# Arc welding robot with two positioners

**Who it is for**
- Contract fabricators who TIG weld batches of steel and stainless parts.
- The welder loads one table while the other is welded.

**What it is**
- A six-axis arc welding robot with two turn-tilt positioners, for TIG with cold wire.
- The control cabinet, welding source and cooler are separate products.

**Targets**
- Tool flange payload: 15 kg.
- Each positioner: 250 kg, with the centre of gravity up to 300 mm above the table and 100 mm beside its axis.
- An upright torch reaches every point of both tables.
- Tables tilt at least 90° each way, and turn a full circle in one pass.
- Table tops stand 750 to 950 mm above the floor, for loading by hand and crane.
- Swing from one table to the other: 1 s.
- Repeatability at the arc: 0.2 mm.

**Site**
- Spatter and grinding dust. Up to 400 A of welding current, which must not pass any bearing.
- An overhead crane passes at 3.2 m.
- The fork truck lifts 500 kg.
- Supply: 400 V three-phase, through the cabinet.

**Must fit**
- Tool flange ISO 9409-1-40-4-M6.
- Machine torch with a 22 mm body; 1.2 mm wire on EN ISO 544 S 300 spools.
- Customers' fixtures: four M10 screws on a 500 mm circle.
- Robot safety to ISO 10218-1. A runaway main axis must be stopped mechanically.

**Business**
- 200 stations a year.
- Works cost: €75,000 at most, without cabinet and welding equipment.

**How we build**
- We are machine builders with our own steel and machine shops.
- Our largest mill takes work up to 1,000 mm long.
- Tooling for any one piece: €10,000 at most.

## Design

## What the tables ask of the arm

The fixtures' 500 mm screw circle leads to a 600 mm table. I set the table tops at 843.5 mm. The far table edge then lies 1,590 mm from axis 1.

The torch sits at 50° to axis 6, with its tip on that axis, 419 mm from the wrist centre. With the torch upright, the wrist is 269 mm above the work, at about 1,113 mm.

The links are 225 mm forward to the shoulder, 630 mm for the upper arm, and 848 mm from elbow to wrist (√(825² + 198²)). With the shoulder at 1,400 mm, the upright torch reaches about 2,000 mm at table height. That takes in the welder at the other table, so a guard must be added that shields him or her from arm and arc, and locks the drives of the table being loaded. It must still let the crane in from above, and the arm across within 1 s, so safety-rated limits in the controller keep the arm off that table. Still to be worked out are where the guard's screens stand beside the tilting tables, how high they reach, and whether a door or a light curtain locks the drives, at a distance that gives the table time to stop.

## Three things on the floor, and one arm above them

| Choice | Taken | Rejected, and why |
|---|---|---|
| Floor layout | Robot and positioners anchored separately | One common frame: the station weighs 1,140 kg, over the 500 kg lift, and the frame exceeds the 1,000 mm mill |
| Robot height | 790 mm pedestal | On the floor, the elbow rises to 1,240 mm at most, only 127 mm above the wrist, so the forearm lies low over the fixture. A gantry blocks the crane |
| Elbow drive | Motor and reducer at the elbow | A parallel link saves 20.6 kg × 9.81 × 0.63 m = 127 N m on axis 2, but adds links and bearings, and its dead centres limit the swing |
| Wrist motors | Three in the elbow | Motor and shaft are 154 mm long; the wrist is 138 mm wide |

The upper arm is a hollow box on one side of shoulder and elbow. It leaves 5 mm to the faces beside it, for casting tolerance.

## Hollow joints for the harness

Axes 1 to 3 use hollow cycloidal reducers, whose own bearings carry the next link. A plain planetary gearbox would need a separate main bearing. A spur stage puts the large motor 105 mm beside the axis, so the centre stays free for cable tubes with 45 and 30 mm bores.

The cost aim decides the positioner drives. Both tilts share the motor and spur stage of axes 1 and 2; both tables share the drive of axis 3. Ten motors come in three sizes, and the large spur set runs to 800 a year.

Belts and two concentric shafts bring axes 5 and 6 to the wrist. Their strain wave gears come last and divide the play before them. One spur mesh with 0.08 mm of play moves the electrode by 0.08 / 22 / 80 × 419 = 0.02 mm.

## Torque, axis by axis

Motor torque is taken through the gearing at 85%, or limited to what the gearing bears. Link masses are estimates.

| Axis | Needed | Rated / peak, N m |
|---|---|---|
| 1 | About 177 kg m² stretched, with the load at axis 5's lever limit; the peak gives 12.9 rad/s² | 916 / 2,291 |
| 2 | (41 × 0.3 + 43 × 0.73 + 14 × 1.13 + 3 × 1.48 + 15 × 1.74) × 9.81 = 883 N m, with the load at axis 5's lever limit | 916 / 2,291 |
| 3 | About 300 N m, with the same load | 416 / 1,040 |
| 4 | 15 kg up to 265 mm off the forearm's axis | 39 / 98 |
| 5 | 15 kg up to 258 mm from the wrist centre | 38 / 96 |
| 6 | 15 kg up to 109 mm off the axis | 16 / 37 |
| Tilt | 250 × 9.81 × 0.273 = 670 N m; the arm hangs below the axis and relieves it | 916 / 2,291 |
| Turn | 250 × 9.81 × 0.1 = 245 N m | 416 / 1,040 |

The tilt axis lies 56.5 mm above the table top, which keeps the load's lever short. Arm, table and a centred load put an estimated 2,650 N m on the tilt reducer's main bearing. With the load 100 mm further out it is about 2,900 N m, and the bearing takes 3,920.

Nine M12 screws hold the upper arm on its reducer by friction: 9 × 43 kN × 0.12 × 0.08 m = 3.7 kN m, against a 2.29 kN m peak. A diamond pin only clocks the joint.

## Stopping a runaway axis

Axis 1 meets a free-standing 30 mm pin. At 151°/s the stretched arm carries about 177 × 2.635² / 2 = 615 J. If the motor still drives, it adds 2,291 × 14 / 135 = 238 J, 853 J in all. The pin yields at about 30³/6 × 750 MPa / 48.5 mm = 70 kN, and its 55 mm well leaves room for about 14 mm of bending. That absorbs 970 J. A 25 mm pin would yield at 40 kN and, over the same 14 mm, absorb 560 J, which is 293 J too little. The dog is let 24 mm into the aluminium carousel. On the end of its pocket the blow is 70 kN / (22 × 24 mm) = 133 MPa, and A356 yields at about 200 MPa if heat-treated to T6, which the model doesn't name yet; half as deep, it would be 265 MPa. Base, dog with its screws, pocket and the bearings of the first two reducers must be checked for the blow. This has to be tested. The pin is then renewed. Axis 2 has two polyurethane blocks, and axis 3 an 18 mm bending pin. Whether these absorb their blows, with motor and weight driving, is still to be worked out.

## Keeping 400 A out of the bearings

The torch holder lies between two 5 mm laminate discs, with sleeves round its screws. Each table rests on a 2 mm laminate disc. Three laminate pins drive it, at 1,040 / (3 × 0.07) = 5 kN each. A sprung brush takes the current from the table's underside.

## Castings, weldments and the 1,000 mm mill

The €10,000 tooling limit favours sand patterns over metal dies for the large hollow links. Aluminium keeps them light: iron of the same shape weighs about 2.7 times as much.

The positioner column is 1,069 mm high, too long to mill after welding. Its 20 mm tilt seat is therefore machined alone, then screwed and pinned in place. The longest casting, the upper arm, is 130 + 630 + 108 = 868 mm and fits the mill.

| Pieces | Material | Process and what it asks |
|---|---|---|
| Base, gear cases | Cast iron | Sand cast, milled; draft and 2 mm machining stock |
| Carousel, upper arm, elbow, hood, drum cover | Aluminium A356 | Sand cast, machined or drilled; cores for the hollow pieces |
| Wrist block, cheeks, nose housing | Aluminium 6061 | Milled from block |
| Barrel, bearing carriers, cable tubes | Aluminium 6061 | Turned; barrel also milled |
| Pedestal, mast, beam, column back, seats | Steel S235 | Sawn or laser cut, column back also bent, seats also bored; frames welded |
| Column front, torch holder | Steel S355 | Laser cut and bent |
| Tables and hubs | Steel S235 | Laser cut or turned; left bare |
| Spur gears | 16MnCr5 | Hobbed, case hardened, bores or seats ground |
| Outer and inner long shafts | C45; 100Cr6 | Sawn, flats milled, ground |
| Stop pins, tool flange, cross shafts | 42CrMo4 | Turned from heat-treated bar |
| Insulators; cable guards | Phenolic laminate; acetal | Milled or turned |
| Wire guide | Brass C260 | Bent tube |

Motors, reducers, bearings, belts, mitre gears, torch, wire drive, shock sensor, balancers and tube clamps are bought.

## Cables inside, hoses outside

The motor harness loops in the pedestal, then rises through axes 1, 2 and 3. A board in the elbow gathers four resolver leads into one trunk.

The stiff hose package stays outside. Two spring balancers carry it from a mast behind the robot, and it slides past a guide post. The mast's centre lies in the sector that axis 1 never faces. The wire spool hangs on the same mast.

## Assembly and service

1. Weld and anchor the pedestal.
2. Build base, carousel and two drives on a bench, then bolt them on.
3. Hang the upper arm, then the finished elbow and forearm.
4. Fit wrist, torch, mast and hoses.
5. Build the positioners, fit the stop-button stand, and master each axis with a gauge pin.

To change a belt in the elbow, the motor stages and pulleys behind it are drawn off rearward.

## Check against the brief

| Target | Verdict |
|---|---|
| 15 kg payload | To be tested: by estimate, axis 2 has only 4% in hand at the lever limits above, so the links must be weighed |
| 250 kg per table | To be tested: the torques suffice, at 670 of 916 N m tilt and 245 of 416 N m turn, but the bearing loads are estimates |
| Reach of both tables | Met: 1,590 mm needed, about 2,000 mm available |
| Tilt and turn | Met: 120.7° each way; 720° in all |
| Table height | Met: 843.5 mm |
| 1 s transfer | To be tested with the welder's guard in place; the 50° swing alone takes about 0.5 s |
| 0.2 mm repeatability | To be tested: play in axis 1's spur stage alone gives 0.2 / 82.5 / 36.75 × 1,590 = 0.1 mm at the far table edge, so the play of all axes must first be added up |
| 400 A kept from bearings | Insulated by design; to be tested |
| Crane at 3.2 m | Fixed parts met, at 2,903 mm; missed by the upright stretched arm, which reaches 3.3 m and needs a safety-rated controller limit |
| 500 kg lift | Met by estimate: positioner 350 kg, arm 220 kg |
| Spatter and grinding dust | Not shown: seals and O-rings close the reducers of axes 1 to 3, but the carousel's motor bay is open at its top and sides, and the elbow has open vents. Covers for them and the motors' protection class must be settled |
| 400 V supply | Met through the cabinet: all ten motors are rated 400 V |
| Flange, torch, wire, spool, fixtures | Met: four M6 on a 40 mm circle; 22 mm clamps; 2 mm guide bore for 1.2 mm wire; S 300 hub; four M10 on a 500 mm circle |
| Robot safety and mechanical stops | Missed: the welder's guard is still to be worked out. The stops are to be tested; by estimate, the pin of axis 1 absorbs 970 J, against 853 J with the motor driving, and those of axes 2 and 3 are still to be worked out |
| 200 a year, tooling limit | Processes chosen to suit; tooling not costed, so each piece's patterns and core boxes must be priced against €10,000 |
| €75,000 | Not costed, so parts and hours must be added up before release; shared drives, sand patterns and sawn tube serve it |

Open weak spots:
- The stretched arm can reach the mast, which no end stop prevents. The controller keeps it out. Its limits here, under the crane and at the table being loaded must be safety-rated, for which the cabinet has to be ordered with a safety controller. Whether one resolver on each motor is enough for that is still open.
- At 151°/s the motors of axes 1 and 2 run at 3,391 rpm, above the 2,984 rpm that 2.5 kW and 8 N m imply. At 176°/s that of axis 3 runs at 3,500 rpm, above the 3,028 rpm that 1.3 kW and 4.1 N m imply. Their maker must confirm this.
- A blow on the axis 2 stop puts 40 kN × 163 mm = 6.5 kN m on the carousel. The first reducer's bearing is rated below the 3,920 N m of the tilts', so either its maker allows such a blow or axis 1 needs a stronger reducer.
- A blow on the axis 1 stop slows the stretched arm at 70 kN × 0.135 m / 177 kg m² = 53 rad/s². Links and load, each mass times its distances from axes 1 and 2, come to about 117 kg m², so the second reducer's bearing takes about 53 × 117 = 6.2 kN m. It is the same as the first's, so its maker must allow this blow too, or axis 2 needs a stronger reducer.

To the buyer: the model that follows doesn't have the welder's guard. Please release no station for work until the guard and the safety-rated limits are settled and the stops of axes 1 to 3 have been worked out and tested.

design.py (build123d, millimetres) builds the pieces and their assembly, and ends with product, the parts list, where each made piece names the folder of its shop programs. Its other words: bodies: what moves as one, the first standing still; joins: how the copies of a body hold; joints: a tree, each at 0 in the pose drawn; stops: copies that meet at the end of a range; couples: gears, screws, belts and cables; cables: drawn only; order: each copy with the way it comes from, and how far; show: about six seconds of the product at work; stands: false if it is held, hung or bolted down; mounted: what a wall, door or bench holds; yearly: how many are made in a year; spec: the ratings, loads, sizes and flows of such a product; drives: what moves each axis; tools: tool points with their payload. Part 1 of 6:

FILE: design.py
import math
from collections import namedtuple

from build123d import *


# ---------------------------------------------------------------- fits and threads
PRESS, RACE, PLAY, LEAD = 0.02, 0.01, 0.05, 0.5  # interference, the same at a bearing's ring, sliding clearance, lead-in chamfer
SMALL_RACE, PLASTIC_PRESS = 0.005, 0.1  # interference in the bore of a small bearing (k5), and of a plastic liner
PITCH = {3: 0.5, 4: 0.7, 5: 0.8, 6: 1, 8: 1.25, 10: 1.5, 12: 1.75, 16: 2}
TAP_DRILL = {3: 2.5, 4: 3.3, 5: 4.2, 6: 5, 8: 6.8, 10: 8.5, 12: 10.2, 16: 14}
CLEARANCE = {3: 3.4, 4: 4.5, 5: 5.5, 6: 6.6, 8: 9, 10: 11, 12: 13.5, 16: 17.5}
HEAD = {3: 5.5, 4: 7, 5: 8.5, 6: 10, 8: 13, 10: 16, 12: 18, 16: 24}
COUNTERBORE = {3: 6.5, 4: 8, 5: 10, 6: 11, 8: 15, 10: 18, 12: 20, 16: 28}
WASHERS = {10: (20, 2), 12: (24, 2.5)}  # ISO 7089: outside, thickness
GLANDS = {2: (2.5, 1.6), 2.5: (3.2, 2)}  # width and depth of a face gland, by its O-ring's cord
KEYS = {5: (2, 2.3), 6: (2.5, 2.8)}  # DIN 6885: how far the key stands out of its shaft, and the depth t2 of the hub's keyway
STOCK = 2  # left on cast faces that are machined
GROUND = 0.5  # taken off plates that are ground flat

# ---------------------------------------------------------------- axes and pose
FOOT_Z = 1050  # underside of the carousel
SHOULDER_X, SHOULDER_Z = 225, 350
UPPER_ARM = 630
FOREARM_Y, FOREARM_Z, FOREARM = -35, 198, 825
FLANGE_X = 88  # wrist centre to tool face
A1, A2, A3, A4, A5, A6 = -123, -7, 74, -21.5, -28, 11  # A1 from +x, A2 from upright, A3 from square to the upper arm
ZERO_1 = -90

# ---------------------------------------------------------------- end stops and mastering
STOP_1_R, STOP_1_ANGLE = 135, -108
STOP_PIN_D, STOP_WELL_D, STOP_WELL, STOP_SOCKET, STOP_LOCK_Z = 30, 55, 43, 80, 132
DOG_R, DOG_FOOT, DOG_NOSE, DOG_SCREWS = 139, (22, 64, 24), (20, 13), 42  # across, along and sunk; along and proud
STOP_2_R, STOP_2_ANGLE, STOP_2_DRAFT, LUG_END, LUG_BACKING = 163, 69, 1.1, 80, 8
PAD, PAD_ANGLE, PAD_FLOOR = (38, 48, 70), 18.5, 10  # radially, along the axis, long
# Axis 3 ends on a pin that stands free in a pocket of the elbow. In an overrun the arm's flank bends it, and it is then renewed
STOP_3_R, STOP_3_ANGLE, STOP_3_SEAT, STOP_BOSS_R = 227, 22.5, 120, 19
ELBOW_PIN_D, ELBOW_PIN_FREE, ELBOW_PIN_SOCKET = 18, 62, 50
# The tilts end on the head of an M12 screw of class 12.9 in a buffer ring, which meets another head
STOP_M, BUFFER_D, BUFFER_H = 12, 24, 11
TILT_STOP_R, TILT_STOP_ANGLE = 165, 128
SPAN_1, SPAN_2, SPAN_3, TILT_SPAN = (-170.6, 170.6), (-91, 126), (-213.7, 78.7), (-120.7, 120.7)  # from buffer to buffer
# An axis is mastered with a gauge pin through two reamed holes, one in each of its links: axis 2 over its rear boss, the others at zero.
GAUGE_D, SMALL_GAUGE_D = 6, 3
ZERO_1_R, ZERO_2_R, ZERO_2_ANGLE, ZERO_2_BOSS = 215, 156, 127, 197
ZERO_3_R, ZERO_3_ANGLE, ZERO_4_X, ZERO_5_R, ZERO_6_R = 122, 241.5, 254, 43, 28

# ---------------------------------------------------------------- pedestal, mast and base
FLOOR_T = 20
PEDESTAL_PLATE, PEDESTAL_D, PEDESTAL_WALL, PEDESTAL_H = 480, 381, 10, 790
PEDESTAL_ANCHORS = [(x, y) for x in (-195, 195) for y in (-210, 210)]
PEDESTAL_JACKS = [(x, y) for x in (-208, 208) for y in (-168, 168)]
BASE_FLANGE_D, BASE_FLANGE_T, BASE_PCD, BASE_D, BASE_WALL = 490, 20, 436, 326, 10
BASE_BOLTS = [-22.5 + 45 * k for k in (0, 1, 4, 5, 6, 7)] + [50, 130]  # the last two stand beside the connector box
BASE_DOWEL_D, PEDESTAL_FLANGE_T = 12, BASE_FLANGE_T - GROUND
BASE_DECK, BASE_RIM, BASE_TOP, RING_PCD = 228, 237, 249, 321
BOX_W, BOX_END, BOX_Z, BOX_H = 240, 300, 130, 170  # connector box
ZERO_BLOCK, ZERO_BLOCK_Y, ZERO_PAD_Z = (100, 90, 60), 240, BOX_Z + BOX_H / 2 + 2
PANEL_W, PANEL_H, PANEL_T, SHEET_T = 220, 150, 4, 3
SOCKET_X, SOCKET_SCREWS, SOCKET_CUTOUT = 45, (32, 103), (35, 82)  # Han 16 B
MAST_ANGLE, MAST_R, MAST_D, MAST_TOP, MAST_FOOT, BRACKET_T = 80, 655, 50, 2900, 120, 12
MAST_WALL, MAST_SOCKET = 4, (60.3, 5, 100)  # outside, wall, height
ARM_D, ARM_WALL, ARM_GAP, ARM_GRIP = 30, 3, 4, 37  # what is clamped to the mast
ARM_START = MAST_D / 2 + ARM_GAP
BOOM, BOOM_Z, BOOM_ANGLE, BALANCERS, BALANCER_DROP = 1480, 2750, 244, (415, 1450), 170
GUIDE, GUIDE_Z, GUIDE_ANGLE, GUIDE_POST = 190, 1745, -20, (-40, 260)
SPOOL_Z, SPOOL_ANGLE, SPOOL_SEAT, SPOOL_W, SPOOL_PIN_R = 1420, 180, 84, 103, 44.5  # 60 outside the shoulder's sweep

# ---------------------------------------------------------------- servo motors and reducers
Motor = namedtuple("Motor", "name rating torque flange plate pilot spigot pcd screw bolt shaft reach collar key length plug grams")
MOTOR_130 = Motor("Motor 130", "AC servo motor 400 V 2.5 kW 8 Nm", 8, 130, 12, 110, 6, 145, 8, 25, 22, 34, 16, 6, 190, 22, 10500)
MOTOR_100 = Motor("Motor 100", "AC servo motor 400 V 1.3 kW 4.1 Nm", 4.1, 100, 10, 95, 5, 115, 8, 22, 19, 29, 14, 6, 165, 22, 6000)
MOTOR_60 = Motor("Motor 60", "AC servo motor 400 V 400 W 1.3 Nm, up to 6000 rpm", 1.3, 60, 7, 50, 3, 70, 5, 20, 14, 29, 15, 5, 125, 15, 1700)

# A hollow cycloidal reducer, its spur stage and its motor. Depths count from the output face; bears: N m, rated and for speeding up.
# The motors are ordered with short shafts; the reducers with their centre gear's hub, two grease ways and a pin hole in the output.
Drive = namedtuple("Drive", "name reducer rating ratio bears grams flange body pilot output hollow front back length case_pcd case_screw out_pcd out_screw"
                            " hub floor face wheel pinion tube seal motor case_angles")
LARGE = Drive("Large", "Large reducer", "hollow cycloidal reducer RV-100C", 36.75, (980, 2450), 19500, 250, 210, 200, 190, 71, 22, 52, 72, 233, 10, 160, 12,
              82, 100, 114, 110, 30, 50, 65, MOTOR_130, [22.5 * k for k in range(16) if k % 8])
SMALL = Drive("Small", "Small reducer", "hollow cycloidal reducer RV-50C", 32.54, (490, 1225), 14600, 222, 182, 176, 165, 48, 22, 48, 68, 204, 8, 136, 10,
              77, 93, 105, 88, 24, 35, 47, MOTOR_100, [22.5 + 45 * k for k in range(8)])
# The tilts have the next reducer up in the same case. Its main bearing takes 3920 N m; arm, table and 250 kg ask 2650.
TILT = LARGE._replace(reducer="Tilt reducer", rating="hollow cycloidal reducer RV-120C", bears=(1176, 2940), grams=21000)
OUTPUT_ANGLES = [group + beside for group in (90, 210, 330) for beside in (-20, 0, 20)]
PIN_ANGLE, PIN_D, PIN_DEPTH, OUTLET_R, OUTLET_D, GUARD_ROOM = 270, 10, 12, 54, 6, 8
DIAMOND_D, DIAMOND_LAND, DIAMOND_FLANK = 9.92, 2.5, 30  # a diamond pin's head: across its lands, their width, the angle of its flats
END_WASHER_D, END_WASHER_T, SMALL_WASHER_D, SMALL_WASHER_T, LOCK_WASHER_T = 30, 2, 12, 1, 0.7
REDUCER_CORD, MOTOR_CORD, GREASE_PORTS = 2.5, 2, [(-42, -38), (-42, 38)]
SPUR_MODULE, BACKLASH, RECESS, SEAL_W, WHEEL_GRIP, EAR_T = 1.5, 0.1, 3, 7, 6.5, 14

# ---------------------------------------------------------------- carousel (origin on axis 1 at its underside)
WALL = 9
OUTPUT_1 = -14
RING_R, DRUM_R, COLLAR_R = 160, 170, 135
DRUM_FAR, DRUM_NEAR, COLLAR_END, OUTPUT_2 = -113, 68, 127, 132
MOTOR_2_ANGLE = 135
CASE_THREAD_1, CASE_THREAD_2 = 18, 25  # for the reducers' case screws; those of axis 1 end under the foot's step
DECK_Z, DECK_T, DECK_W, BAY_FRONT, BAY_REAR, BAY_WALL = 85, 13, 206, -35, -237, 12
DRUM = [(SHOULDER_X, SHOULDER_Z, DRUM_R), (BAY_FRONT + 20, 220, 20), (BAY_FRONT + 20, 106, 20), (143, 90, 20)]
DRUM_COVER_T, POT_DEPTH = 7, 70
LID_Z, LID_T, ZERO_LUG_Z, ZERO_LUG_T = 522, 6, 31, 12
BAY_DRAINS, BAY_TIES = [(-200, -60), (-200, 60)], [(-52, 140), (-52, 195), (-130, 185)]

# ---------------------------------------------------------------- upper arm (origin on axis 2)
OUTPUT_3 = 168
ARM = [(0, 0, 130), (0, UPPER_ARM, 108)]
ARM_PARTING = 200
ARM_OUTSIDE = [(238, -150), (238, 152), (279, 258), (277, 340), (246, 505), (246, 760)]  # y, z
ARM_INSIDE = [(OUTPUT_3, 760), (OUTPUT_3, 285), (OUTPUT_2, 185), (OUTPUT_2, -150)]  # 5 clear of carousel and elbow, for the castings' tolerance
HUB_FLOOR, SPOT, HUB_LIP = 16, 2, 9
HubCover = namedtuple("HubCover", "z seat d rim floor high dish opening pcd screw")
SHOULDER_COVER = HubCover(0, 241, 256, 206, 180, 14, 12, 222, 240, 5)
ELBOW_COVER = HubCover(UPPER_ARM, 249, 198, 162, 146, 10, 8, 170, 184, 4)
COVER_PLUG_X = 58
FLANK_HOLES, FLANK_HOLE_Y = (138, 452), 220  # for hose clips

# ---------------------------------------------------------------- elbow (origin on axis 3, x along the forearm)
ELBOW_FRONT, ELBOW_REAR, ELBOW_TOP, ELBOW_HUB_R = 245, -192, 298, 132
WEB_BACK, WEB_SEAT, WEB_FACE, RIM_LOW, RIM_HIGH = 61, 63, 76, 107, 163
ELBOW = [(ELBOW_FRONT - 12, ELBOW_TOP - 12, 12), (ELBOW_REAR + 80, ELBOW_TOP - 80, 80), (ELBOW_REAR + 65, 103, 65), (-146, 24, -15),
         (0, 0, ELBOW_HUB_R), (ELBOW_FRONT - 30, 68, 30)]
ELBOW_POCKETS = [[(224, 277, 12), (24, 277, 12), (24, 130, 12), (224, 130, 12)],
                 [(-10, 277, 12), (ELBOW_REAR + 80, ELBOW_TOP - 80, 71), (ELBOW_REAR + 65, 103, 56), (-10, 59, 12)],
                 [(224, 96, 12), (60, 96, 12), (95, -40, 12), (ELBOW_FRONT - 30, 68, 21)]]
WEB_BOLTS = [(122 + 56 * math.cos(math.radians(a)), FOREARM_Z + 56 * math.sin(math.radians(a))) for a in (15, 75, 105, 165, 210, 240, 270, 300, 330)] \
    + [(x, FOREARM_Z + z) for x in (36, 208) for z in (-63, 63)]
WEB_DOWELS = [(x, FOREARM_Z) for x in (36, 208)]
VENTS, ELBOW_TIES = [(-125, 80), (180, 80)], [(-160, 130), (-130, 265), (197, 53), (170, 35)]
HATCH_AT, HATCH, HATCH_SCREWS = (-70, 212), 92, 78
BOARD_AT, BOARD_W, BOARD_H, BOARD_SCREWS, BOARD_T, BOARD_Y = (-102, 208), 124, 70, (114, 60), 1.6, 50
BOARD_PLUGS = {"trunk": -36, "axis 3": -10, "axis 4": 6, "axis 5": 22, "axis 6": 38}
HOOD_FAR, HOOD_WALL, HOOD_SCREW_Y, HOOD_SCREW_X = -140, 5, 50, (194, -69)
FOOT_X, FOOT_W, FOOT_T = (22, 240), 156, 15
HOUSING_X, HOUSING_R, NOSE_X, NOSE_HOLES = (155, 244), 63, 262, 55
HOUSING_BOLTS, HOUSING_DOWELS = ([(x, z) for x in xs for z in (-46, 46)] for xs in ((168, 229), (198,)))

# ---------------------------------------------------------------- wrist drives in the elbow (along the forearm's axis)
Wave = namedtuple("Wave", "name rating ratio bears grams d length output recess out_pcd out_screw case_pcd count shaft")
WAVE_25 = Wave("Wave gear 25", "hollow strain wave gear unit SHF-25-50", 50, (39, 98), 1440, 110, 47, 90, 40, 72, 5, 100, 6, 72)
WAVE_SHAFT, WAVE_BORE = 30, 23
CARRIER_PILOT, CARRIER_PCD, CARRIER_T, CARRIER_L = 66, 80, 6, 51
OUTPUT_4, STAGE_X, STAGE_PITCH, STAGE_T = 212, 124, 81, 6
STAGE_MOTOR, BELT_TAKE_UP, MOTOR_RING_T = (37, -79), 2, 8
SHORT_PILLAR, LONG_PILLAR = (HOUSING_X[0] - STAGE_X - STAGE_T, 9), (STAGE_PITCH - STAGE_T, 15)  # body, stud
PILLARS = [(37, 38), (-37, 38), (-50, -17), (50, -17)]
OUTER_SHAFT, INNER_SHAFT = (17, 12, 15), (8, 0, 7)  # outside, bore, across the flats
FLATS = {d: flats for d, _, flats in (OUTER_SHAFT, INNER_SHAFT)}  # the same on all shafts of the wrist
NEEDLE_L, RACEWAY_L, CUP_STUB, SHAFT_END = 12, 40, 10, 0.3  # needle bearing HK 0812-2RS
# Each pulley has one flange, and the two of a belt have theirs on opposite sides: the belt slides on straight, and is then shut in.
# To change a belt, the stages and pulleys behind it come off: these have a hub with a set screw, and the bearings draw off their k5 seats.
Pulley = namedtuple("Pulley", "teeth pitch bore wide key flange_on_top hub", defaults=[0])
PULLEY_HUB, PULLEY_HUB_WALL = 9, 8.5
MOTOR_PULLEY, WAVE_PULLEY = Pulley(24, 5, MOTOR_60.shaft, 14, MOTOR_60.key, False), Pulley(32, 5, WAVE_SHAFT, 12, 5, True)
OUTER_PULLEY, INNER_PULLEY = (WAVE_PULLEY._replace(bore=d, key=0, hub=PULLEY_HUB) for d in FLATS)
SMALL_PULLEY, LARGE_PULLEY = Pulley(22, 3, 8, 12, 0, True), Pulley(44, 3, 8, 12, 0, False)
BELT_W, BELT_T, PULLEY_SEAT = 9, 1.6, 10

# ---------------------------------------------------------------- forearm and wrist (origin at the wrist centre)
TUBE_D, TUBE_WALL, TUBE_X, TUBE_SCREW_X, TUBE_SEAT, TUBE_SEAT_L = 116, 4, 242, 252, 108.8, 32
TUBE_CAP_X, TUBE_CAP_D, TUBE_HOLE_D, END_T, END_NOSE_D = 625, 56, 48, 6, 45
BLOCK_REAR, BLOCK_STEP, BLOCK_NOSE, BLOCK_HALF, NECK_Y, NECK_Z = -158, -128, -54, 58, 34, 36
BLOCK_BOLTS = [(y, z) for y in (-18, 18) for z in (-45, 45)]
BLOCK_DOWELS = [(y, 0) for y in (-45, 45)]  # they carry the zero of axis 4 from the tube to the wrist
BARREL_R, BARREL_HALF, BARREL_REAR, BARREL_LID, BARREL_LID_SCREWS, BARREL_LID_T = 50, 33, -38, 64, 52, 3
CHEEK_T, CHEEK_COVER_T = 32, 3
# The strain wave gears of axes 5 and 6 come last, so shafts, belts and gears turn fast under less than 2 N m, and their play is divided by 80 and 100
Cup = namedtuple("Cup", "name rating ratio bears grams d length spline cup room boss boss_t pilot out_count out_pcd out_screw case_count case_pcd bore in_pcd")
CUP_25 = Cup("Cup gear 25", "strain wave gear set CSD-25-80", 80, (38, 96), 240, 85, 17, 7, 63, 66, 40, 3, 20, 9, 30, 5, 12, 75, 24, 30)
CUP_17 = Cup("Cup gear 17", "strain wave gear set CSD-17-100", 100, (16, 37), 100, 60, 12.5, 5, 43, 45, 27, 2.5, 11, 8, 19.5, 4, 8, 54, 15, 21)
TRUNNION_END, CUP_X = 41.5, 14
GEAR_FLOOR, BELT_FLOOR = TRUNNION_END + CUP_25.length, 44
WRIST_MODULE, WRIST_BACKLASH, SWING_TEETH, IDLER_TEETH, PINION_TEETH = 1, 0.04, 44, 52, 48
IDLER_X = -WRIST_MODULE * (SWING_TEETH + IDLER_TEETH) / 2
GEAR_APEX, BELT_APEX = IDLER_X - WRIST_MODULE * (IDLER_TEETH + PINION_TEETH) / 2, -84
GEAR_Y, GEAR_W, WHEEL_BEARINGS, PULLEY_Y = GEAR_FLOOR + 2, 5, (51, 57), 50
GEAR_TOP = GEAR_Y + GEAR_W
SLEEVE_D, SLEEVE_FLANGE, SLEEVE_PCD, SLEEVE_END = 24, 38, 32, BELT_FLOOR + 4
ROLLER_AT, ROLLER_THROW, ROLLER_Y = (-34, 20), 2.5, PULLEY_Y + 1  # turning its bush changes the belt's path from 269.1 to 271.2
CHEEK_SCREWS = [(x, s * z) for x, z in ((-120, 28), (-66, 17)) for s in (-1, 1)]
CHEEK_DOWELS = [(-107, -31), (-107, 31)]
COVER_SCREWS = [(x, s * z) for x, z in ((-84, 31), (23, 40)) for s in (-1, 1)]
Mitre = namedtuple("Mitre", "module teeth face bore hub pin")  # hub: diameter and distance from the apex, step by step; pin: where its cross pin sits
LARGE_MITRE, SMALL_MITRE = Mitre(1.5, 24, 8, 17, ((30, 33), (19.5, 34)), None), Mitre(1, 20, 4, 8, ((16, 19), (10, 20)), 15.5)
LARGE_TOE, SMALL_TOE, LARGE_HEEL, SMALL_HEEL = 13.5, 8, LARGE_MITRE.hub[-1][1], SMALL_MITRE.hub[-1][1]
INPUT_END, INPUT_FLANGE_T, INPUT_CARRIER_PCD = 34.5, 2.5, 44
RIB_SHORT = 0.1  # where a screw clamps two inner rings, a spacer stands between them, and the rib between the outer rings is so much shorter
NECK_D, NECK_FLANGE_T, NECK_END, PRELOAD_T, FLANGE_SEAL = 48, 9, 72, 2, (32, 42, 4)
NECK_X = CUP_X + CUP_17.spline
NECK_BEARINGS = (CUP_X + CUP_17.length + PRELOAD_T, 60.5)
# The flange's bearings are preloaded by a spacer that is ground shorter than the neck's shoulder. The washer's boss is ground to the measured
# stack, so that it stands off the flange by the clamping travel until the flexspline's screws draw it down.
PRELOAD, CLAMPING_TRAVEL, JOURNAL_SHORT, PRELOAD_D = 0.02, 0.04, 1, 33.4
TOOL_PCD, TOOL_SPIGOT, TOOL_RECESS, TOOL_DISC_X = 40, 50, 25, 73.5  # ISO 9409-1-40-4-M6
BEARINGS = {"6818": (90, 115, 13), "6808": (40, 52, 7), "7806": (30, 42, 7), "6003": (17, 35, 10), "6903": (17, 30, 7), "6803": (17, 26, 5),
            "3901": (12, 24, 10), "608": (8, 22, 7), "688": (8, 16, 5)}

# ---------------------------------------------------------------- torch (along the bracket's level arm)
SENSOR_D, SENSOR_L, SENSOR_PCD, CAP_D, CAP_L, CAP_GRIP = 64, 32, 50, 70, 43, 15
# The holder lies between two laminate discs, with a sleeve round each screw: neither arc nor wire has a way into the wrist
TORCH_DISC_T, TORCH_SLEEVE_D, TORCH_SLEEVE_HOLE = 5, 7, 7.2
HOLDER_T, HOLDER_W, HOLDER_RISE, HOLDER_BEND, HOLDER_R = 6, 60, 48, 50, 10
TORCH_X, TORCH_D, TORCH_TOP, TORCH_TIP = 182, 22, 45, -232
CLAMP_T, CLAMP_DROP, CLAMP_SCREWS, FEEDER_X, WIRE_X = 15, 78, (-24, -40), 92, -50
CONDUIT_X, CONDUIT_THREAD = 34, 32
WIRE_TUBE_D, WIRE_TUBE_WALL, WIRE_TUBE_R, WIRE_TUBE_TOP, WIRE_TUBE_X = 5, 1.5, 15, -70, -28
WIRE_CRANK, WIRE_CRANK_Z, WIRE_AIM, WIRE_POOL, WIRE_STICKOUT = 35, -138, 35, (-2, TORCH_TIP - 3), 12
WIRE_CLIP_Z, WIRE_CLIP_T, WIRE_CLIP_W, NIPPLE_H, NIPPLE_STEM = -143, 10, 16, 32, 34

# ---------------------------------------------------------------- positioners (origin on the floor under the column's front)
POSITIONERS = {"left": (-995, -841, -33.5), "right": (1012, -841, 216.5)}
COLUMN, COLUMN_T, COLUMN_R, COLUMN_H, COLUMN_SEAM, COLUMN_LID_T = 400, 8, 24, 1069, -340, 6
COLUMN_PLATE_X, COLUMN_PLATE_W = (-505, 15), 556
COLUMN_ANCHORS = [(x, y) for x in (-65, -425) for y in (-238, 238)]
COLUMN_JACKS = [(x, y) for x in (-18, -472) for y in (-252, 252)]
TILT_Z, DOOR_Z, DOOR_W, DOOR_H = 900, 860, 310, 380
# Both reducer seats and the swing plate are machined alone, and then screwed and dowelled to the weldments, which the mill can't take
TILT_SEAT_T, TILT_SEAT_LOW, TILT_SEAT_TOP, TILT_WINDOW, RIB_T, RIB_W = 20, 700, 1057, 262, 12, 100
TILT_SEAT_SCREWS = [(s * y, z) for y, z in ((85, 143), (155, 50), (155, -180), (55, -180)) for s in (-1, 1)]
TILT_SEAT_DOWELS = [(y, -100) for y in (-155, 155)]
TILT_OUTPUT = LARGE.front - COLUMN_T - TILT_SEAT_T + STOCK
SWING_BACK, SWING_T, SWING_W, SWING_TOP, SWING_PILOT = 14, 25 - GROUND, 330, 1062, 80
SWING_ZERO = (-148, 0)
SWING_FACE = SWING_BACK + SWING_T
BEAM, BEAM_WALL, BEAM_R, BEAM_Z, BEAM_END = 300, 8, 16, 653, 678
BEAM_TOP = BEAM_Z + BEAM / 2
BEAM_FOOT, BEAM_FOOT_SCREWS, SWING_GRIP = (40, 264, 20), (-115, -40, 40, 115), 14
BEAM_FOOT_Y = (BEAM - BEAM_FOOT[0]) / 2 - BEAM_WALL
BAR_W, BAR_T, BAR_Y, BAR_TOP, BAR_SCREWS = 64, 12, 115, 1062, (835, 1040)
SIDE_COVER_X, SIDE_COVER_W, SIDE_COVER_H = 164, 188, 248
TABLE_X, TABLE_Y, TABLE_D, TABLE_T, TABLE_Z, TABLE_PCD = 566, -24, 600, 20 - GROUND, 824, 96
TABLE_TOP, TABLE_EYE, TABLE_EYE_DEPTH, TABLE_GRIP, TABLE_ZERO = TABLE_Z + TABLE_T, 150, 8, 5, (215, -110)
HUB_D, INSULATION, INSULATOR_BORE, INSULATOR_D, CENTRE_D = 180, 2, 13, 27, 32
DRIVE_PIN_D, DRIVE_PIN_PLAY, DRIVE_PIN_PCD, DRIVE_PIN_ANGLE, DRIVE_PIN_DEPTH = 20, 0.03, 140, 42, 8
TABLE_WASHER, TABLE_SPRING, LOW_HEAD = (25, 2), (23, 2.5), 6  # outside and thickness; the spring is DIN 6796, the screw DIN 7984
TURN_SEAT_T, TURN_SEAT_X, TURN_OUTPUT_GRIP = 12, (TABLE_X - 130, BEAM_END - 1), 4.5
TURN_OUTPUT = BEAM_TOP - BEAM_WALL - TURN_SEAT_T + STOCK + SMALL.front
BRUSH_X, BRUSH_SCREWS, BRUSH_HOLE_D, CABLE_HOLE_D = 395, 28, 26, 44
Sign = namedtuple("Sign", "x z w h")
LOAD_PLATE, TYPE_PLATE, SIGN_T = Sign(-198, 940, 294, 208), Sign(-128, 772, 92, 68), 1.5
CLIPS_X, CLIPS_Z, CLIP, CLIP_BORE, CLIP_SCREWS = (-262, -338), 782, (59, 30, 21), 28, 40  # DIN 3015-1, group 4
COUPONS = {"Large coupon": (460, 120, 21), "Small coupon": (350, -100, -38)}
TABLE_ANGLES = {"left": 53, "right": 0}
EARTH_SOCKET_Z = 120
STAND_ANCHORS, POST_WALL, POST_R, GROMMET_D, GROMMET_Z = (-255, 255), 3, 5, 14, 60
STAND_AT, POST, POST_H, POST_X, POST_Y, STAND_T, STAND_FOOT_T = (-1600, -845), 50, 800, 35, (-43, 217), 6, 12

LOW = (Align.CENTER, Align.CENTER, Align.MIN)
HIGH = (Align.CENTER, Align.CENTER, Align.MAX)
X, Y, Z = Vector(1, 0, 0), Vector(0, 1, 0), Vector(0, 0, 1)
FLIP = Rot(180, 0, 0)
ALONG_X = Location(Plane.YZ)


# ================================================================ features
Feature = namedtuple("Feature", "kind place sizes")
FEATURES = []  # what has been cut so far, for the machine programs


def at(x, y, z, way=Z):
    """A place whose z points along way: out of the work, toward a screw's head."""
    return Location(Plane((x, y, z), x_dir=Y if abs(way.X) > 0.99 else X - way * way.X, z_dir=way))


def polar(r, angle):
    return r * math.cos(math.radians(angle)), r * math.sin(math.radians(angle))


def ring(count, pcd, z=0, start=0, way=Z, frame=Location()):
    return [frame * at(*polar(pcd / 2, start + 360 * k / count), z, way) for k in range(count)]


def grid(w, h, z=0, frame=Location()):
    return [frame * Pos(x * w / 2, y * h / 2, z) for x in (-1, 1) for y in (-1, 1)]


def side(y):
    """The plane across y on which sketches read as x, z."""
    return Plane.XZ.offset(-y)


def broken(points, edge):
    """The outline with its square outside corners chamfered."""
    corners = [Vector(*p) for p in points]
    turn = math.copysign(1, sum(a.cross(b).Z for a, b in zip(corners, corners[1:] + corners[:1])))
    out = []
    for a, b, c in zip(corners[-1:] + corners, corners, corners[1:] + corners[:1]):
        u, v = (b - a).normalized(), (c - b).normalized()
        square = edge and b.X > 0 and u.cross(v).Z * turn > 0.99 and min((b - a).length, (c - b).length) > 2.1 * edge
        out += [b - u * edge, b + v * edge] if square else [b]
    return [(p.X, p.Y) for p in out]


def half_section(*points, edge=LEAD):
    """The half section of a round piece about z, from (diameter, z) corners."""
    outline = broken([(d / 2, z) for d, z in points], edge)
    FEATURES.append(Feature("profile", Location(), outline))
    return Face(Wire.make_polygon([(r, 0, z) for r, z in outline]))


def cutter(*points):
    return Solid.revolve(Face(Wire.make_polygon([(d / 2, 0, z) for d, z in points])), 360, Axis.Z)


def cut_at(places, tool, kind, sizes):
    with Locations(*places):
        add(tool, mode=Mode.SUBTRACT)
    FEATURES.extend(Feature(kind, place, sizes) for place in places)


def tapped(places, m, depth, through=False, above=0):
    """Threads at the major diameter; a blind one has its tap drill run on for two pitches."""
    core, end = TAP_DRILL[m], depth + 2 * PITCH[m]
    foot = [(0, -depth)] if through else [(core, -depth), (core, -end), (0, -end - 0.3 * core)]
    cut_at(places, cutter((0, above), (m, above), (m, -depth), *foot), "tapped", (m, depth, through, above))


def drilled(places, d, depth, above=0, kind="drilled"):
    """Plain holes: "drilled" through, "flat" with a flat floor, or "reamed"."""
    cut_at(places, cutter((0, above), (d, above), (d, -depth), (0, -depth)), kind, (d, depth, above))


def counterbored(places, m, grip, sunk):
    """Screw holes; each place is the seat of the head, sunk so far below the face."""
    drilled(places, CLEARANCE[m], grip, above=sunk)
    drilled(places, COUNTERBORE[m], 0, above=sunk, kind="flat")


def spot_faced(places, m, grip, sunk):
    """The same for screws with washers."""
    drilled(places, CLEARANCE[m], grip, above=sunk)
    drilled(places, WASHERS[m][0] + 2, 0, above=sunk, kind="flat")


def countersunk(places, m, grip, above=0):
    """Holes for ISO 10642 heads."""
    top, d = 2.24 * m, CLEARANCE[m]
    tool = cutter((0, above), (top + 2 * above, above), (d, (d - top) / 2), (d, -grip), (0, -grip))
    cut_at(places, tool, "countersunk", (d, grip, top, above))


def bored(place, *steps, above=0):
    """A stepped bore, from (diameter, depth) or (diameter, depth, "fit"); fits have a lead-in."""
    points, top = [(0, above)], 0
    for d, depth, *fit in steps:
        mouth = [(d + 2 * LEAD, -top), (d, -top - LEAD)] if fit else [(d, -top)]
        points += [(mouth[0][0], above)] * (top == 0 and above > 0) + mouth + [(d, -depth)]
        top = depth
    cut_at([place], cutter(*points, (0, -top)), "bore", (steps, above))


def milled(place, outline, height):
    """A pocket or a faced pad: all within the outline is taken away down to the place."""
    cut_at([place], Solid.extrude(outline, Z * height), "pocket", (outline, height))


def hull(discs, inset=0):
    """The face that a band takes in, laid anticlockwise round discs (x, y, r); a negative r is a hollow."""
    discs = [(Vector(x, y), r - inset) for x, y, r in discs]
    pairs = list(zip(discs, discs[1:] + discs[:1]))
    normals = [math.degrees(math.atan2((b - a).Y, (b - a).X) - math.acos((r - s) / (b - a).length)) for (a, r), (b, s) in pairs]
    edges = []
    for ((a, r), (b, s)), before, after in zip(pairs, normals[-1:] + normals, normals):
        sweep = (after - before) % 360 - 360 * (r < 0)
        edges.append(Edge.make_three_point_arc(*(a + Vector(*polar(r, before + sweep * f)) for f in (0, 0.5, 1))))
        edges.append(Edge.make_line(a + Vector(*polar(r, after)), b + Vector(*polar(s, after))))
    return Face(Wire(edges))


def oblong(x0, x1, y0, y1, r):
    """The four discs of a rectangle with round corners."""
    return [(x1 - r, y1 - r, r), (x0 + r, y1 - r, r), (x0 + r, y0 + r, r), (x1 - r, y0 + r, r)]


def drafted(discs, levels, parting, draft=1.0, inset=0, plane=side):
    """A hull lofted through the levels, which narrows away from the parting."""
    slope = math.tan(math.radians(draft))
    return Solid.make_loft([plane(h) * hull(discs, inset + abs(h - parting) * slope).outer_wire() for h in levels], ruled=True)


def level(z):
    return Plane.XY.offset(z)


def tooth_gap(module, teeth, play):
    """The room between two involute teeth, centred on +x."""
    r = module * teeth / 2
    base, root = r * math.cos(math.radians(20)), r - 1.25 * module

    def flank(q, way):
        rolled = [math.tan(a) - a for a in (math.acos(min(base / q, 1)), math.radians(20))]
        return polar(q, way * math.degrees((math.pi * module / 2 + play) / (2 * r) + rolled[0] - rolled[1]))

    low, top = max(base, r - 0.9 * module), r + 1.2 * module
    across = flank(low, 1)[1]
    with BuildSketch() as gap:
        with BuildLine():
            for way in (1, -1):
                ThreePointArc(flank(low, way), flank(r + 0.2 * module, way), flank(top, way))
                ThreePointArc(flank(low, way), (root + 0.14 * module, way * 0.78 * across), (root, way * 0.25 * across))
            Line((root, -0.25 * across), (root, 0.25 * across))
            Line(flank(top, 1), flank(top, -1))
        make_face()
    return gap.face()


def hobbed(module, teeth, z0, z1, play=BACKLASH):
    gap = Solid.extrude(Pos(0, 0, z0 - 0.01) * tooth_gap(module, teeth, play), Z * (z1 - z0 + 0.02))
    add([Rot(0, 0, 360 * k / teeth) * gap for k in range(teeth)], mode=Mode.SUBTRACT, clean=False)
    FEATURES.append(Feature("teeth", Location(), (module, teeth, z0, z1, play)))


def key(shaft, wide, z0, z1, mode=Mode.ADD):
    """A DIN 6885 key on +x, or its keyway."""
    way = mode == Mode.SUBTRACT
    across, reach = wide + PRESS * way, shaft / 2 + KEYS[wide][way]
    with Locations((0, 0, z0)):
        Box(reach, across, z1 - z0, align=(Align.MIN, Align.CENTER, Align.MIN), mode=mode)
    FEATURES.append(Feature("keyway", Location(), (across, reach, z0, z1)))


def flatted(d, z0, z1):
    """Two flats on the end of a shaft along z, from the shoulder z0 to the end z1."""
    for s in (-1, 1):
        with Locations((0, s * (FLATS[d] / 2 + 2), (z0 + z1) / 2)):
            Box(2 * d, 4, abs(z1 - z0), mode=Mode.SUBTRACT)


def flatted_bore(d, z0, z1):
    slot = Solid.make_box(2 * d, FLATS[d] + PRESS, z1 - z0, Plane((-d, -(FLATS[d] + PRESS) / 2, z0)))
    add(Solid.make_cylinder(d / 2, z1 - z0, level(z0)) & slot, mode=Mode.SUBTRACT)


# ================================================================ standard parts
def hex_socket(across, top, depth):
    add(Solid.extrude(Face(Wire.make_polygon([(*polar(across / 3 ** 0.5, 60 * k), top) for k in range(6)])), -Z * depth), mode=Mode.SUBTRACT)


def shank(m, length):
    tip = min(0.12 * m, 0.6)
    return (m, tip - length), (m - 2 * tip, -length), (0, -length)


def make_cap_screw(m, length):
    with BuildPart() as screw:
        revolve(half_section((0, m), (HEAD[m] - 0.18 * m, m), (HEAD[m], 0.9 * m), (HEAD[m], 0), (m, 0), *shank(m, length), edge=0))
        hex_socket({3: 2.5, 4: 3, 5: 4, 6: 5, 8: 6, 10: 8, 12: 10, 16: 14}[m], m, 0.55 * m)
    return screw.part


def make_low_screw(m, length):
    with BuildPart() as screw:
        revolve(half_section((0, LOW_HEAD), (HEAD[m] - 0.18 * m, LOW_HEAD), (HEAD[m], LOW_HEAD - 0.1 * m), (HEAD[m], 0), (m, 0), *shank(m, length), edge=0))
        hex_socket(0.7 * m, LOW_HEAD, 0.45 * m)
    return screw.part


def make_button_screw(m, length):
    with BuildPart() as screw:
        revolve(half_section((0, 0.55 * m), (0.8 * m, 0.55 * m), (1.7 * m, 0.22 * m), (1.9 * m, 0.08 * m), (1.9 * m, 0), (m, 0), *shank(m, length), edge=0))
        hex_socket({3: 2, 4: 2.5, 5: 3, 6: 4}[m], 0.55 * m, 0.35 * m)
    return screw.part


def make_flat_screw(m, length):
    with BuildPart() as screw:
        revolve(half_section((0, 0), (2.24 * m, 0), (m, -0.62 * m), *shank(m, length), edge=0))
        hex_socket({3: 2, 4: 2.5, 5: 3, 8: 5}[m], 0, 0.44 * m)
    return screw.part


def make_set_screw(m, length):
    with BuildPart() as screw:
        revolve(half_section((0, 0), (m, 0), *shank(m, length), edge=0))
        hex_socket(m / 2, 0, m / 2)
    return screw.part


def make_hex_bolt(m, length):
    with BuildPart() as bolt:
        revolve(half_section((0, 0), (m, 0), *shank(m, length), edge=0))
        with BuildSketch():
            RegularPolygon(0.75 * m, 6, major_radius=False)
        extrude(amount=0.625 * m)
    return bolt.part


def make_anchor(m, grip):
    washer, top = 2.75 * m, 1.3 * m
    with BuildPart() as anchor:
        revolve(half_section((0, -grip), (m, -grip), (m, 0), (washer, 0), (washer, 0.3 * m), (HEAD[m], 0.3 * m), (HEAD[m], top), (0, top)))
        hex_socket(m - 2, top, m / 2)
    return anchor.part


def make_dowel(d, length):
    with BuildPart() as pin:
        revolve(half_section((0, 0), (d, 0), (d, length), (0, length)))
    return pin.part


def make_diamond_pin(length):
    """Its round shank is pressed in. Its head locates along x, on two lands, and leaves the hole free along y."""
    slope = math.tan(math.radians(DIAMOND_FLANK))
    ridge = (DIAMOND_LAND + slope * math.sqrt(DIAMOND_D ** 2 - DIAMOND_LAND ** 2)) / 2
    with BuildPart() as pin:
        revolve(half_section((0, 0), (PIN_D, 0), (PIN_D, PIN_DEPTH), (DIAMOND_D, PIN_DEPTH), (DIAMOND_D, length), (0, length)))
        with BuildSketch(level(PIN_DEPTH)):
            Circle(PIN_D)
            Polygon((ridge / slope, 0), (0, ridge), (-ridge / slope, 0), (0, -ridge), align=None, mode=Mode.SUBTRACT)
        extrude(amount=length - PIN_DEPTH, mode=Mode.SUBTRACT)
    return pin.part


def make_bearing(number, outer):
    bore, outside, wide = BEARINGS[number]
    race = bore + 0.32 * (outside - bore)
    with BuildPart() as rings:
        d0, d1 = (race + 2 * PLAY, outside) if outer else (bore, race)
        revolve(half_section((d0, 0), (d1, 0), (d1, wide), (d0, wide), edge=0.3 * outer))
    return rings.part


def make_seal(shaft, bore, wide=SEAL_W):
    with BuildPart() as seal:
        lip, d = shaft - 0.6, bore + 0.3  # as moulded
        revolve(half_section((lip + 3, 0), (d, 0), (d, wide), (d - 3, wide), (d - 3, 2), (lip + 5, 2), (lip + 3, wide - 1), (lip, wide - 2), edge=0))
    return seal.part


def make_buffer():
    with BuildPart() as buffer:
        bore = HEAD[STOP_M] - 0.4  # as moulded
        revolve(half_section((bore, 0), (BUFFER_D, 0), (BUFFER_D, BUFFER_H), (bore, BUFFER_H)))
    return buffer.part


def make_buffer_block():
    """Its base is z = 0; squeezed, it stays clear of its screw's head."""
    with BuildPart() as block:
        with BuildSketch():
            RectangleRounded(*PAD[:2], 3)
        extrude(amount=PAD[2])
        counterbored([Pos(0, 0, PAD_FLOOR)], 8, PAD_FLOOR, PAD[2] - PAD_FLOOR)
    return block.part


def make_spacer_ring(length):
    """Between the inner rings of two 688 bearings."""
    return make_tube(10, 1 - PLAY, length)


def gland(pilot, cord):
    """Diameter and depth of the step at a pilot bore's mouth. The O-ring passes its rim freely, and the flange squeezes it by 20% against its floor."""
    wide, deep = GLANDS[cord]
    return pilot + 2 * wide, deep


def make_o_ring(bore, cord):
    with BuildPart() as o_ring:
        Torus((bore + cord) / 2, cord / 2)
    return o_ring.part


def make_washer(m, d, thick):
    with BuildPart() as washer:
        revolve(half_section((1.06 * m, 0), (d, 0), (d, thick), (1.06 * m, thick), edge=0))
    return washer.part


def make_cable_lug():
    with BuildPart() as lug:  # DIN 46234, 6 - 6
        with BuildSketch():
            add(hull([(0, 0, 5.5), (9, 0, 3)]))
            Circle(3.25, mode=Mode.SUBTRACT)
        extrude(amount=1)
        with Locations(at(9, 0, 3, X)):
            Cylinder(3, 7, align=LOW)
    return lug.part


def motor_case(m, z0, z1):
    add(Solid.extrude(Face(Wire.make_polygon([(*polar((m.flange / 2 - 1) / math.cos(math.pi / 8), 22.5 + 45 * k), z0) for k in range(8)])), Z * (z1 - z0)))


def make_stator(m):
    """Housing and winding; the flange's face is z = 0 and the shaft points up."""
    end, journal = -0.6 * m.length, m.shaft + 6 + 2 * PLAY
    with BuildPart() as stator:
        with BuildSketch():
            Rectangle(m.flange, m.flange)
            Circle(m.pcd / 2 + m.screw + 0.5, mode=Mode.INTERSECT)
        extrude(amount=-m.plate)
        motor_case(m, end, -m.plate)
        revolve(half_section((0, 0), (m.pilot - PLAY, 0), (m.pilot - PLAY, m.spigot), (0, m.spigot)))
        revolve(half_section((0, m.spigot), (journal, m.spigot), (journal, -18), (0.5 * m.flange + 1, -18), (0.5 * m.flange + 1, end + 10), (journal, end + 10),
                             (journal, end), (0, end), edge=0), mode=Mode.SUBTRACT)
        drilled(ring(4, m.pcd, start=45), CLEARANCE[m.screw], m.plate)
    return stator.part


def make_rotor(m):
    end, journal = -0.6 * m.length, m.shaft + 6
    with BuildPart() as rotor:
        revolve(half_section((0, m.reach - LEAD), (m.shaft, m.reach - LEAD), (m.shaft, m.collar), (journal, m.collar), (journal, -18.2), (0.5 * m.flange, -18.2),
                             (0.5 * m.flange, end + 10.2), (journal, end + 10.2), (journal, end - 6), (0.6 * m.flange, end - 6), (0.6 * m.flange, end - 10),
                             (m.shaft, end - 10), (m.shaft, 8 - m.length), (0, 8 - m.length), edge=0.3))
        key(m.shaft, m.key, m.collar, m.reach - 1)
        tapped([Pos(0, 0, m.reach - LEAD)], 6, 12)
    return rotor.part


def make_end_washer():
    with BuildPart() as washer:  # holds a pinion or pulley on its motor's shaft
        with BuildSketch():
            Circle(END_WASHER_D / 2)
        extrude(amount=END_WASHER_T)
        drilled([Pos(0, 0, END_WASHER_T)], CLEARANCE[6], END_WASHER_T)
    return washer.part

def make_brake(m):
    top, end = -0.6 * m.length, -0.82 * m.length
    with BuildPart() as brake:
        motor_case(m, end, top)
        revolve(half_section((0, top), (0.62 * m.flange, top), (0.62 * m.flange, top - 10.3), (m.shaft + 2, top - 10.3), (m.shaft + 2, end), (0, end), edge=0),
                mode=Mode.SUBTRACT)
    return brake.part


def motor_sockets(m):
    """The power socket and the resolver socket; both face the shaft's end."""
    return [Pos(-m.flange / 2 - m.plug / 2 - 1, s * (m.plug / 2 + 2), -0.82 * m.length) for s in (1, -1)]


def make_resolver(m):
    top = -0.82 * m.length
    with BuildPart() as cap:
        motor_case(m, -m.length, top)
        with Locations((2 - m.flange / 2, 0, top)):
            Box(m.plug + 4, 2 * m.plug + 6, 0.16 * m.length, align=(Align.MAX, Align.CENTER, Align.MAX))
        drilled([Pos(0, 0, top)], m.shaft + 1, 0.18 * m.length - 6)
        drilled(motor_sockets(m), m.plug - 5, 10)
        with Locations(*(socket * Pos(m.plug / 2 - 2.5, 0, 0) for socket in motor_sockets(m))):
            Box(2.4, 2.2, 10, align=HIGH, mode=Mode.SUBTRACT)
    return cap.part


def make_plug(d):
    with BuildPart() as plug:
        revolve(half_section((0, -9), (d - 5, -9), (d - 5, 0), (d, 0), (d, 0.7 * d), (0.6 * d, d), (0, d)))
        with Locations((d / 2 - 2.5, 0, 0)):
            Box(2, 2, 8, align=HIGH)
    return plug.part


def make_socket():
    with BuildPart() as socket:  # Han 16 B bulkhead housing, without its lever and coding pins
        with BuildSketch():
            RectangleRounded(43.5, 113, 4)
        extrude(amount=4)
        with BuildSketch(level(4)):
            RectangleRounded(43, 93, 5)
        extrude(amount=24)
        Box(34, 80, 18, align=HIGH)
        with Locations((0, 0, 28)):
            Box(34, 84, 14, align=HIGH, mode=Mode.SUBTRACT)
        drilled(grid(*SOCKET_SCREWS, 4), CLEARANCE[4], 4)
    return socket.part


def make_earth_socket():
    with BuildPart() as socket:  # EN 60974-12, 13 mm pin
        revolve(half_section((0, -24), (24, -24), (24, 0), (40, 0), (40, 14), (13, 14), (13, -14), (0, -14)))
    return socket.part


def make_socket_nut():
    with BuildPart() as nut:
        with BuildSketch():
            RegularPolygon(16, 6, major_radius=False)
            Circle(12, mode=Mode.SUBTRACT)
        extrude(amount=6)
    return nut.part


def make_tube_plug(d, wall):
    bore = d - 2 * wall
    ribs = [corner for z in (-2, -5, -8) for corner in ((bore - 1, z), (bore + 0.8, z), (bore - 1, z - 2))]
    with BuildPart() as plug:
        revolve(half_section((0, 3), (d, 3), (d, 0), (bore - 1, 0), *ribs, (bore - 5, -10), (bore - 5, 0), (0, 0), edge=0))
    return plug.part


def make_grommet(hole, wall):
    with BuildPart() as grommet:
        revolve(half_section((hole - 6, 2), (hole + 5, 2), (hole + 5, 0), (hole + 0.4, 0), (hole + 0.4, -wall), (hole + 2, -wall), (hole - 1, -wall - 2.5),
                             (hole - 6, -wall - 2.5), edge=0))
    return grommet.part


def socket_cutouts():
    for x in (-SOCKET_X, SOCKET_X):
        with Locations((x, 0, 0)):
            Box(*SOCKET_CUTOUT, PANEL_T, align=LOW, mode=Mode.SUBTRACT)
        tapped(grid(*SOCKET_SCREWS, PANEL_T, Pos(x, 0, 0)), 4, PANEL_T, through=True)


def pulley_d(p):
    return round(p.pitch * p.teeth / math.pi - {3: 0.76, 5: 1.14}[p.pitch], 1)


def hub_screw(p):
    """The mouth of the thread whose set screw bears on one of the shaft's flats."""
    return at(0, FLATS[p.bore] / 2 + PULLEY_HUB_WALL, -p.hub / 2, Y)


def make_pulley(p):
    d, rim = pulley_d(p), (p.wide - BELT_W - 1) / 2
    with BuildPart() as pulley:
        Cylinder(d / 2, p.wide, align=LOW)
        with PolarLocations(d / 2 - 0.1 * p.pitch, p.teeth):
            Cylinder(0.3 * p.pitch, p.wide, align=LOW, mode=Mode.SUBTRACT)
        with Locations((0, 0, (p.wide - rim) * p.flange_on_top)):
            Cylinder(d / 2 + 2, rim, align=LOW)
        if p.hub:
            Cylinder(FLATS[p.bore] / 2 + PULLEY_HUB_WALL, p.hub, align=HIGH)
            tapped([hub_screw(p)], 4, PULLEY_HUB_WALL, through=True)
        if p.key:
            drilled([Pos(0, 0, p.wide)], p.bore + PRESS, p.wide)
            key(p.bore, p.key, 0, p.wide, Mode.SUBTRACT)
        else:
            flatted_bore(p.bore, -p.hub, p.wide)
        if p in (SMALL_PULLEY, LARGE_PULLEY):  # the end screw lies in its recess
            drilled([Pos(0, 0, p.wide)], SMALL_WASHER_D + 1, p.wide - PULLEY_SEAT)
    return pulley.part


def make_belt(first, second, centres, roller=None):
    """The second pulley lies toward -x; a roller (x, y, r) presses on the belt's back."""
    hollow = [(*roller[:2], -roller[2] - BELT_T)] if roller else []
    discs = [(0, 0, pulley_d(first) / 2), *hollow, (-centres, 0, pulley_d(second) / 2)]
    with BuildPart() as belt:  # its teeth are left off
        with BuildSketch(level((first.wide - BELT_W) / 2)):
            add(hull(discs, -BELT_T))
            add(hull(discs), mode=Mode.SUBTRACT)
        extrude(amount=BELT_W)
    return belt.part


def cross_pin(g, d):
    """Where a mitre gear's pin comes out of a diameter d."""
    return at(d / 2, 0, g.pin, X)


def toe_face(g):
    """How far a mitre gear's small end lies from its apex."""
    r, lean = g.module * g.teeth / 2, math.sqrt(0.5)
    return (r + 1.6 * g.module * lean) * (1 - g.face * lean / r)


def make_mitre(g):
    """A stock mitre gear; the apex is the origin, the hub points up."""
    r, lean = g.module * g.teeth / 2, math.sqrt(0.5)
    toe = 1 - g.face * lean / r
    tip, root = (r + g.module * lean, r - g.module * lean), (r - 1.6 * g.module * lean, r + 1.6 * g.module * lean)
    gap = Pos(-r / lean, 0) * tooth_gap(g.module, g.teeth / lean, 1.5 * WRIST_BACKLASH)
    ends = [Plane((r * f, 0, r * f), x_dir=(1, 0, -1), z_dir=(1, 0, 1)) * scale(gap, f, about=(0, 0, 0)).face().outer_wire() for f in (toe - 0.05, 1.05)]
    hub, z = [], root[1] + 1
    for d, end in g.hub:
        hub, z = hub + [(d, z), (d, end)], end
    with BuildPart() as gear:
        revolve(half_section((0, toe_face(g)), (2 * root[0] * toe, toe_face(g)), (2 * tip[0] * toe, tip[1] * toe), (2 * tip[0], tip[1]),
                             (2 * root[0], root[1]), (2 * root[0], root[1] + 1), *hub, (0, z), edge=0))
        if g.pin:
            drilled([Pos(0, 0, z)], g.bore, z)
            drilled([cross_pin(g, g.hub[0][0])], 3, g.hub[0][0])
        else:
            flatted_bore(g.bore, 0, z)
        with PolarLocations(0, g.teeth):
            add(Solid.make_loft(ends, ruled=True), mode=Mode.SUBTRACT)
    return gear.part


# ================================================================ cycloidal drives
# The output face is z = 0, the motor lies toward +x and -z.
def offset_of(drive):
    return SPUR_MODULE * (drive.wheel + drive.pinion) / 2


def case_screws(drive, z, frame=Location()):
    return [frame * Pos(*polar(drive.case_pcd / 2, angle), z) for angle in drive.case_angles]


def output_screws(drive, z, frame=Location()):
    return [frame * Pos(*polar(drive.out_pcd / 2, angle), z) for angle in OUTPUT_ANGLES]


def output_pin(drive, z, frame=Location()):
    return frame * Pos(*polar(drive.out_pcd / 2, PIN_ANGLE), z)


def outlets(z, frame=Location()):
    """Grease that is pumped in beside the motor leaves here, having passed the cycloid stage."""
    return ring(2, 2 * OUTLET_R, z, frame=frame)


def wheel_screws(drive, z):
    return ring(4, drive.hollow + 17, z, 45, -Z)


def motor_screws(drive, z, frame=Location()):
    return ring(4, drive.motor.pcd, z, 45, -Z, frame * Pos(offset_of(drive), 0, 0))


def make_reducer_case(d):
    bore, race = d.output + 2 * PLAY, d.output + 6
    with BuildPart() as case:
        revolve(half_section((bore, -6), (d.body - PLAY, -6), (d.body - PLAY, -d.front), (d.flange - 3, -d.front), (d.flange, -d.front - 1.5), (d.flange, -d.back),
                             (d.pilot - PLAY, -d.back), (d.pilot - PLAY, -d.length), (bore, -d.length), (bore, -d.back), (race, -d.back), (race, -d.front),
                             (bore, -d.front)))
        drilled(case_screws(d, -d.front), CLEARANCE[d.case_screw], d.back - d.front)
    return case.part


def make_reducer_output(d):
    low, high = PLAY - d.back, -d.front - PLAY
    with BuildPart() as output:
        revolve(half_section((d.hollow, 0), (d.output - PLAY, 0), (d.output - PLAY, high), (d.output + 5, high), (d.output + 5, low), (d.output - PLAY, low),
                             (d.output - PLAY, -d.length), (d.hollow, -d.length), (d.hollow, -50), (d.hollow + 14, -50), (d.hollow + 14, -30), (d.hollow, -30)))
        tapped(output_screws(d, 0), d.out_screw, 22)
        drilled([output_pin(d, 0)], PIN_D - PRESS, PIN_DEPTH)
        drilled(outlets(0), OUTLET_D, d.length)
    return output.part


def make_reducer_input(d):
    bore, neck, back = d.tube + 3, d.hollow - 2 * PLAY, -d.length - 1
    with BuildPart() as sleeve:
        revolve(half_section((bore, -30.1), (d.hollow + 13, -30.1), (d.hollow + 13, -49.9), (neck, -49.9), (neck, back), (d.hollow + 30, back),
                             (d.hollow + 30, -d.hub), (d.hollow - PLAY, -d.hub), (d.hollow - PLAY, -d.hub - 6), (bore, -d.hub - 6)))
        tapped(wheel_screws(d, -d.hub), 6, d.hub + back, through=True)
    return sleeve.part


def make_wheel(d):
    tip, back = SPUR_MODULE * (d.wheel + 2), 3 - d.floor
    with BuildPart() as wheel:
        revolve(half_section((d.hollow, -d.hub), (tip, -d.hub), (tip, back), (d.hollow, back)))
        counterbored(wheel_screws(d, -d.hub - WHEEL_GRIP), 6, WHEEL_GRIP, -d.hub - WHEEL_GRIP - back)
        hobbed(SPUR_MODULE, d.wheel, back, -d.hub)
    return wheel.part


def make_pinion(d):
    m, tip = d.motor, SPUR_MODULE * (d.pinion + 2)
    with BuildPart() as pinion:
        revolve(half_section((m.shaft + PRESS, m.collar), (tip, m.collar), (tip, m.reach), (m.shaft + PRESS, m.reach)))
        hobbed(SPUR_MODULE, d.pinion, m.collar, m.reach)
        key(m.shaft, m.key, m.collar, m.reach, Mode.SUBTRACT)
    return pinion.part


def make_cable_tube(d):
    """Turns with the output, and keeps the harness from the gears and the grease."""
    with BuildPart() as tube:
        revolve(half_section((d.tube + 3, 0), (d.hollow - PLAY, 0), (d.hollow - PLAY, -12), (d.tube, -12), (d.tube, -d.face), (d.tube - 5, -d.face), (d.tube - 5, -4)))
    return tube.part


def make_cable_guard(d):
    """Lines the bore through which the harness leaves a cable tube; the flange's underside is z = 0."""
    seat, bore = d.tube + GUARD_ROOM + PLASTIC_PRESS, d.tube - 2
    with BuildPart() as guard:
        revolve(half_section((bore, -15), (seat, -15), (seat, 0), (seat + 6, 0), (seat + 6, 2), (bore + 10, 2), (bore + 4, 0), (bore, -4)))
    return guard.part


def drive_seats(d, frame, mouth=0, deep=None):
    """What a housing needs for a drive. mouth: how far it stands up round the reducer's flange; deep: the thread for its case screws, if not the usual."""
    room = [(d.flange + 4, mouth)] * bool(mouth)
    depth = mouth - d.back
    step_d, step = gland(d.pilot, REDUCER_CORD)
    bored(frame * Pos(0, 0, depth), *room, (step_d, mouth + step), (d.pilot, depth + d.floor, "fit"), (d.seal, depth + d.floor + SEAL_W, "fit"),
          (d.tube + 3, depth + d.face + STOCK + 1))
    tapped([frame * Pos(x, y, -d.floor) for x, y in GREASE_PORTS], 8, d.face + STOCK - d.floor, through=True)  # to fill
    tapped(case_screws(d, -d.back, frame), d.case_screw, deep or 2 * d.case_screw + 2)
    bored(frame * at(offset_of(d), 0, -d.face, -Z), gland(d.motor.pilot, MOTOR_CORD), (d.motor.pilot, 9, "fit"), (SPUR_MODULE * (d.pinion + 2) + 7, d.motor.reach + 7))
    tapped(motor_screws(d, -d.face, frame), d.motor.screw, 18)


def gear_case_ears(d, z=0):
    return [Pos(*polar(d.flange / 2 + 10, angle), z) for angle in (60, 135, 225, 300)]


def gear_case_casting(d):
    discs = [(offset_of(d) + 0.36 * d.motor.pcd, s * 0.36 * d.motor.pcd, 14) for s in (-1, 1)] + [(0, 0, d.flange / 2)]
    low, top = -d.face - STOCK, STOCK - d.back
    with BuildPart() as casting:
        add(drafted(discs, (low, low + 28), low, 1.5, plane=level))
        add(drafted([(offset_of(d), 0, 40), (0, 0, d.flange / 2 - 0.7)], (low + 20, top), low + 20, 1.1, plane=level))
        add([drafted([(ear.position.X, ear.position.Y, 10), (0, 0, 60)], (low, low + EAR_T), low, 1.5, plane=level) for ear in gear_case_ears(d)])
        with Locations((0, 0, STOCK - d.floor)):
            Cone(d.pilot / 2 - 4, d.pilot / 2 - 2.5, top + d.floor - STOCK, align=LOW, mode=Mode.SUBTRACT)
    return casting.part


def make_gear_case(d):
    pad = d.motor.flange / 2 + 3
    with BuildPart() as case:
        add(gear_case_casting(d))
        milled(Pos(0, 0, -d.back), hull([(offset_of(d), 0, 55), (0, 0, d.flange / 2 + 15)]), STOCK)
        milled(at(0, 0, -d.face, -Z), hull(oblong(offset_of(d) - pad, offset_of(d) + pad + 20, -pad, pad, 10)), 2 * STOCK)
        drilled(gear_case_ears(d, EAR_T - d.face - STOCK), CLEARANCE[8], EAR_T)  # to clamp it by
        drive_seats(d, Location())
    return case.part


# ================================================================ pedestal and mast
def base_bolts(z):
    return [Pos(*polar(BASE_PCD / 2, angle), z) for angle in BASE_BOLTS]


def base_dowels(z):
    return ring(2, BASE_PCD, z)


def floor_holes(anchors, jacks):
    drilled([Pos(x, y, FLOOR_T) for x, y in anchors], 22, FLOOR_T)
    tapped([Pos(x, y, FLOOR_T) for x, y in jacks], 16, FLOOR_T, through=True)


def make_pedestal_plate():
    with BuildPart() as plate:
        with BuildSketch():
            RectangleRounded(PEDESTAL_PLATE, PEDESTAL_PLATE, 3)
            Circle(140, mode=Mode.SUBTRACT)
        extrude(amount=FLOOR_T)
        floor_holes(PEDESTAL_ANCHORS, PEDESTAL_JACKS)
    return plate.part


def make_tube(d, wall, length):
    with BuildPart() as tube:
        with BuildSketch():
            Circle(d / 2)
            Circle(d / 2 - wall, mode=Mode.SUBTRACT)
        extrude(amount=length)
    return tube.part


def make_pedestal_tube():
    return make_tube(PEDESTAL_D, PEDESTAL_WALL, PEDESTAL_H - FLOOR_T - PEDESTAL_FLANGE_T)
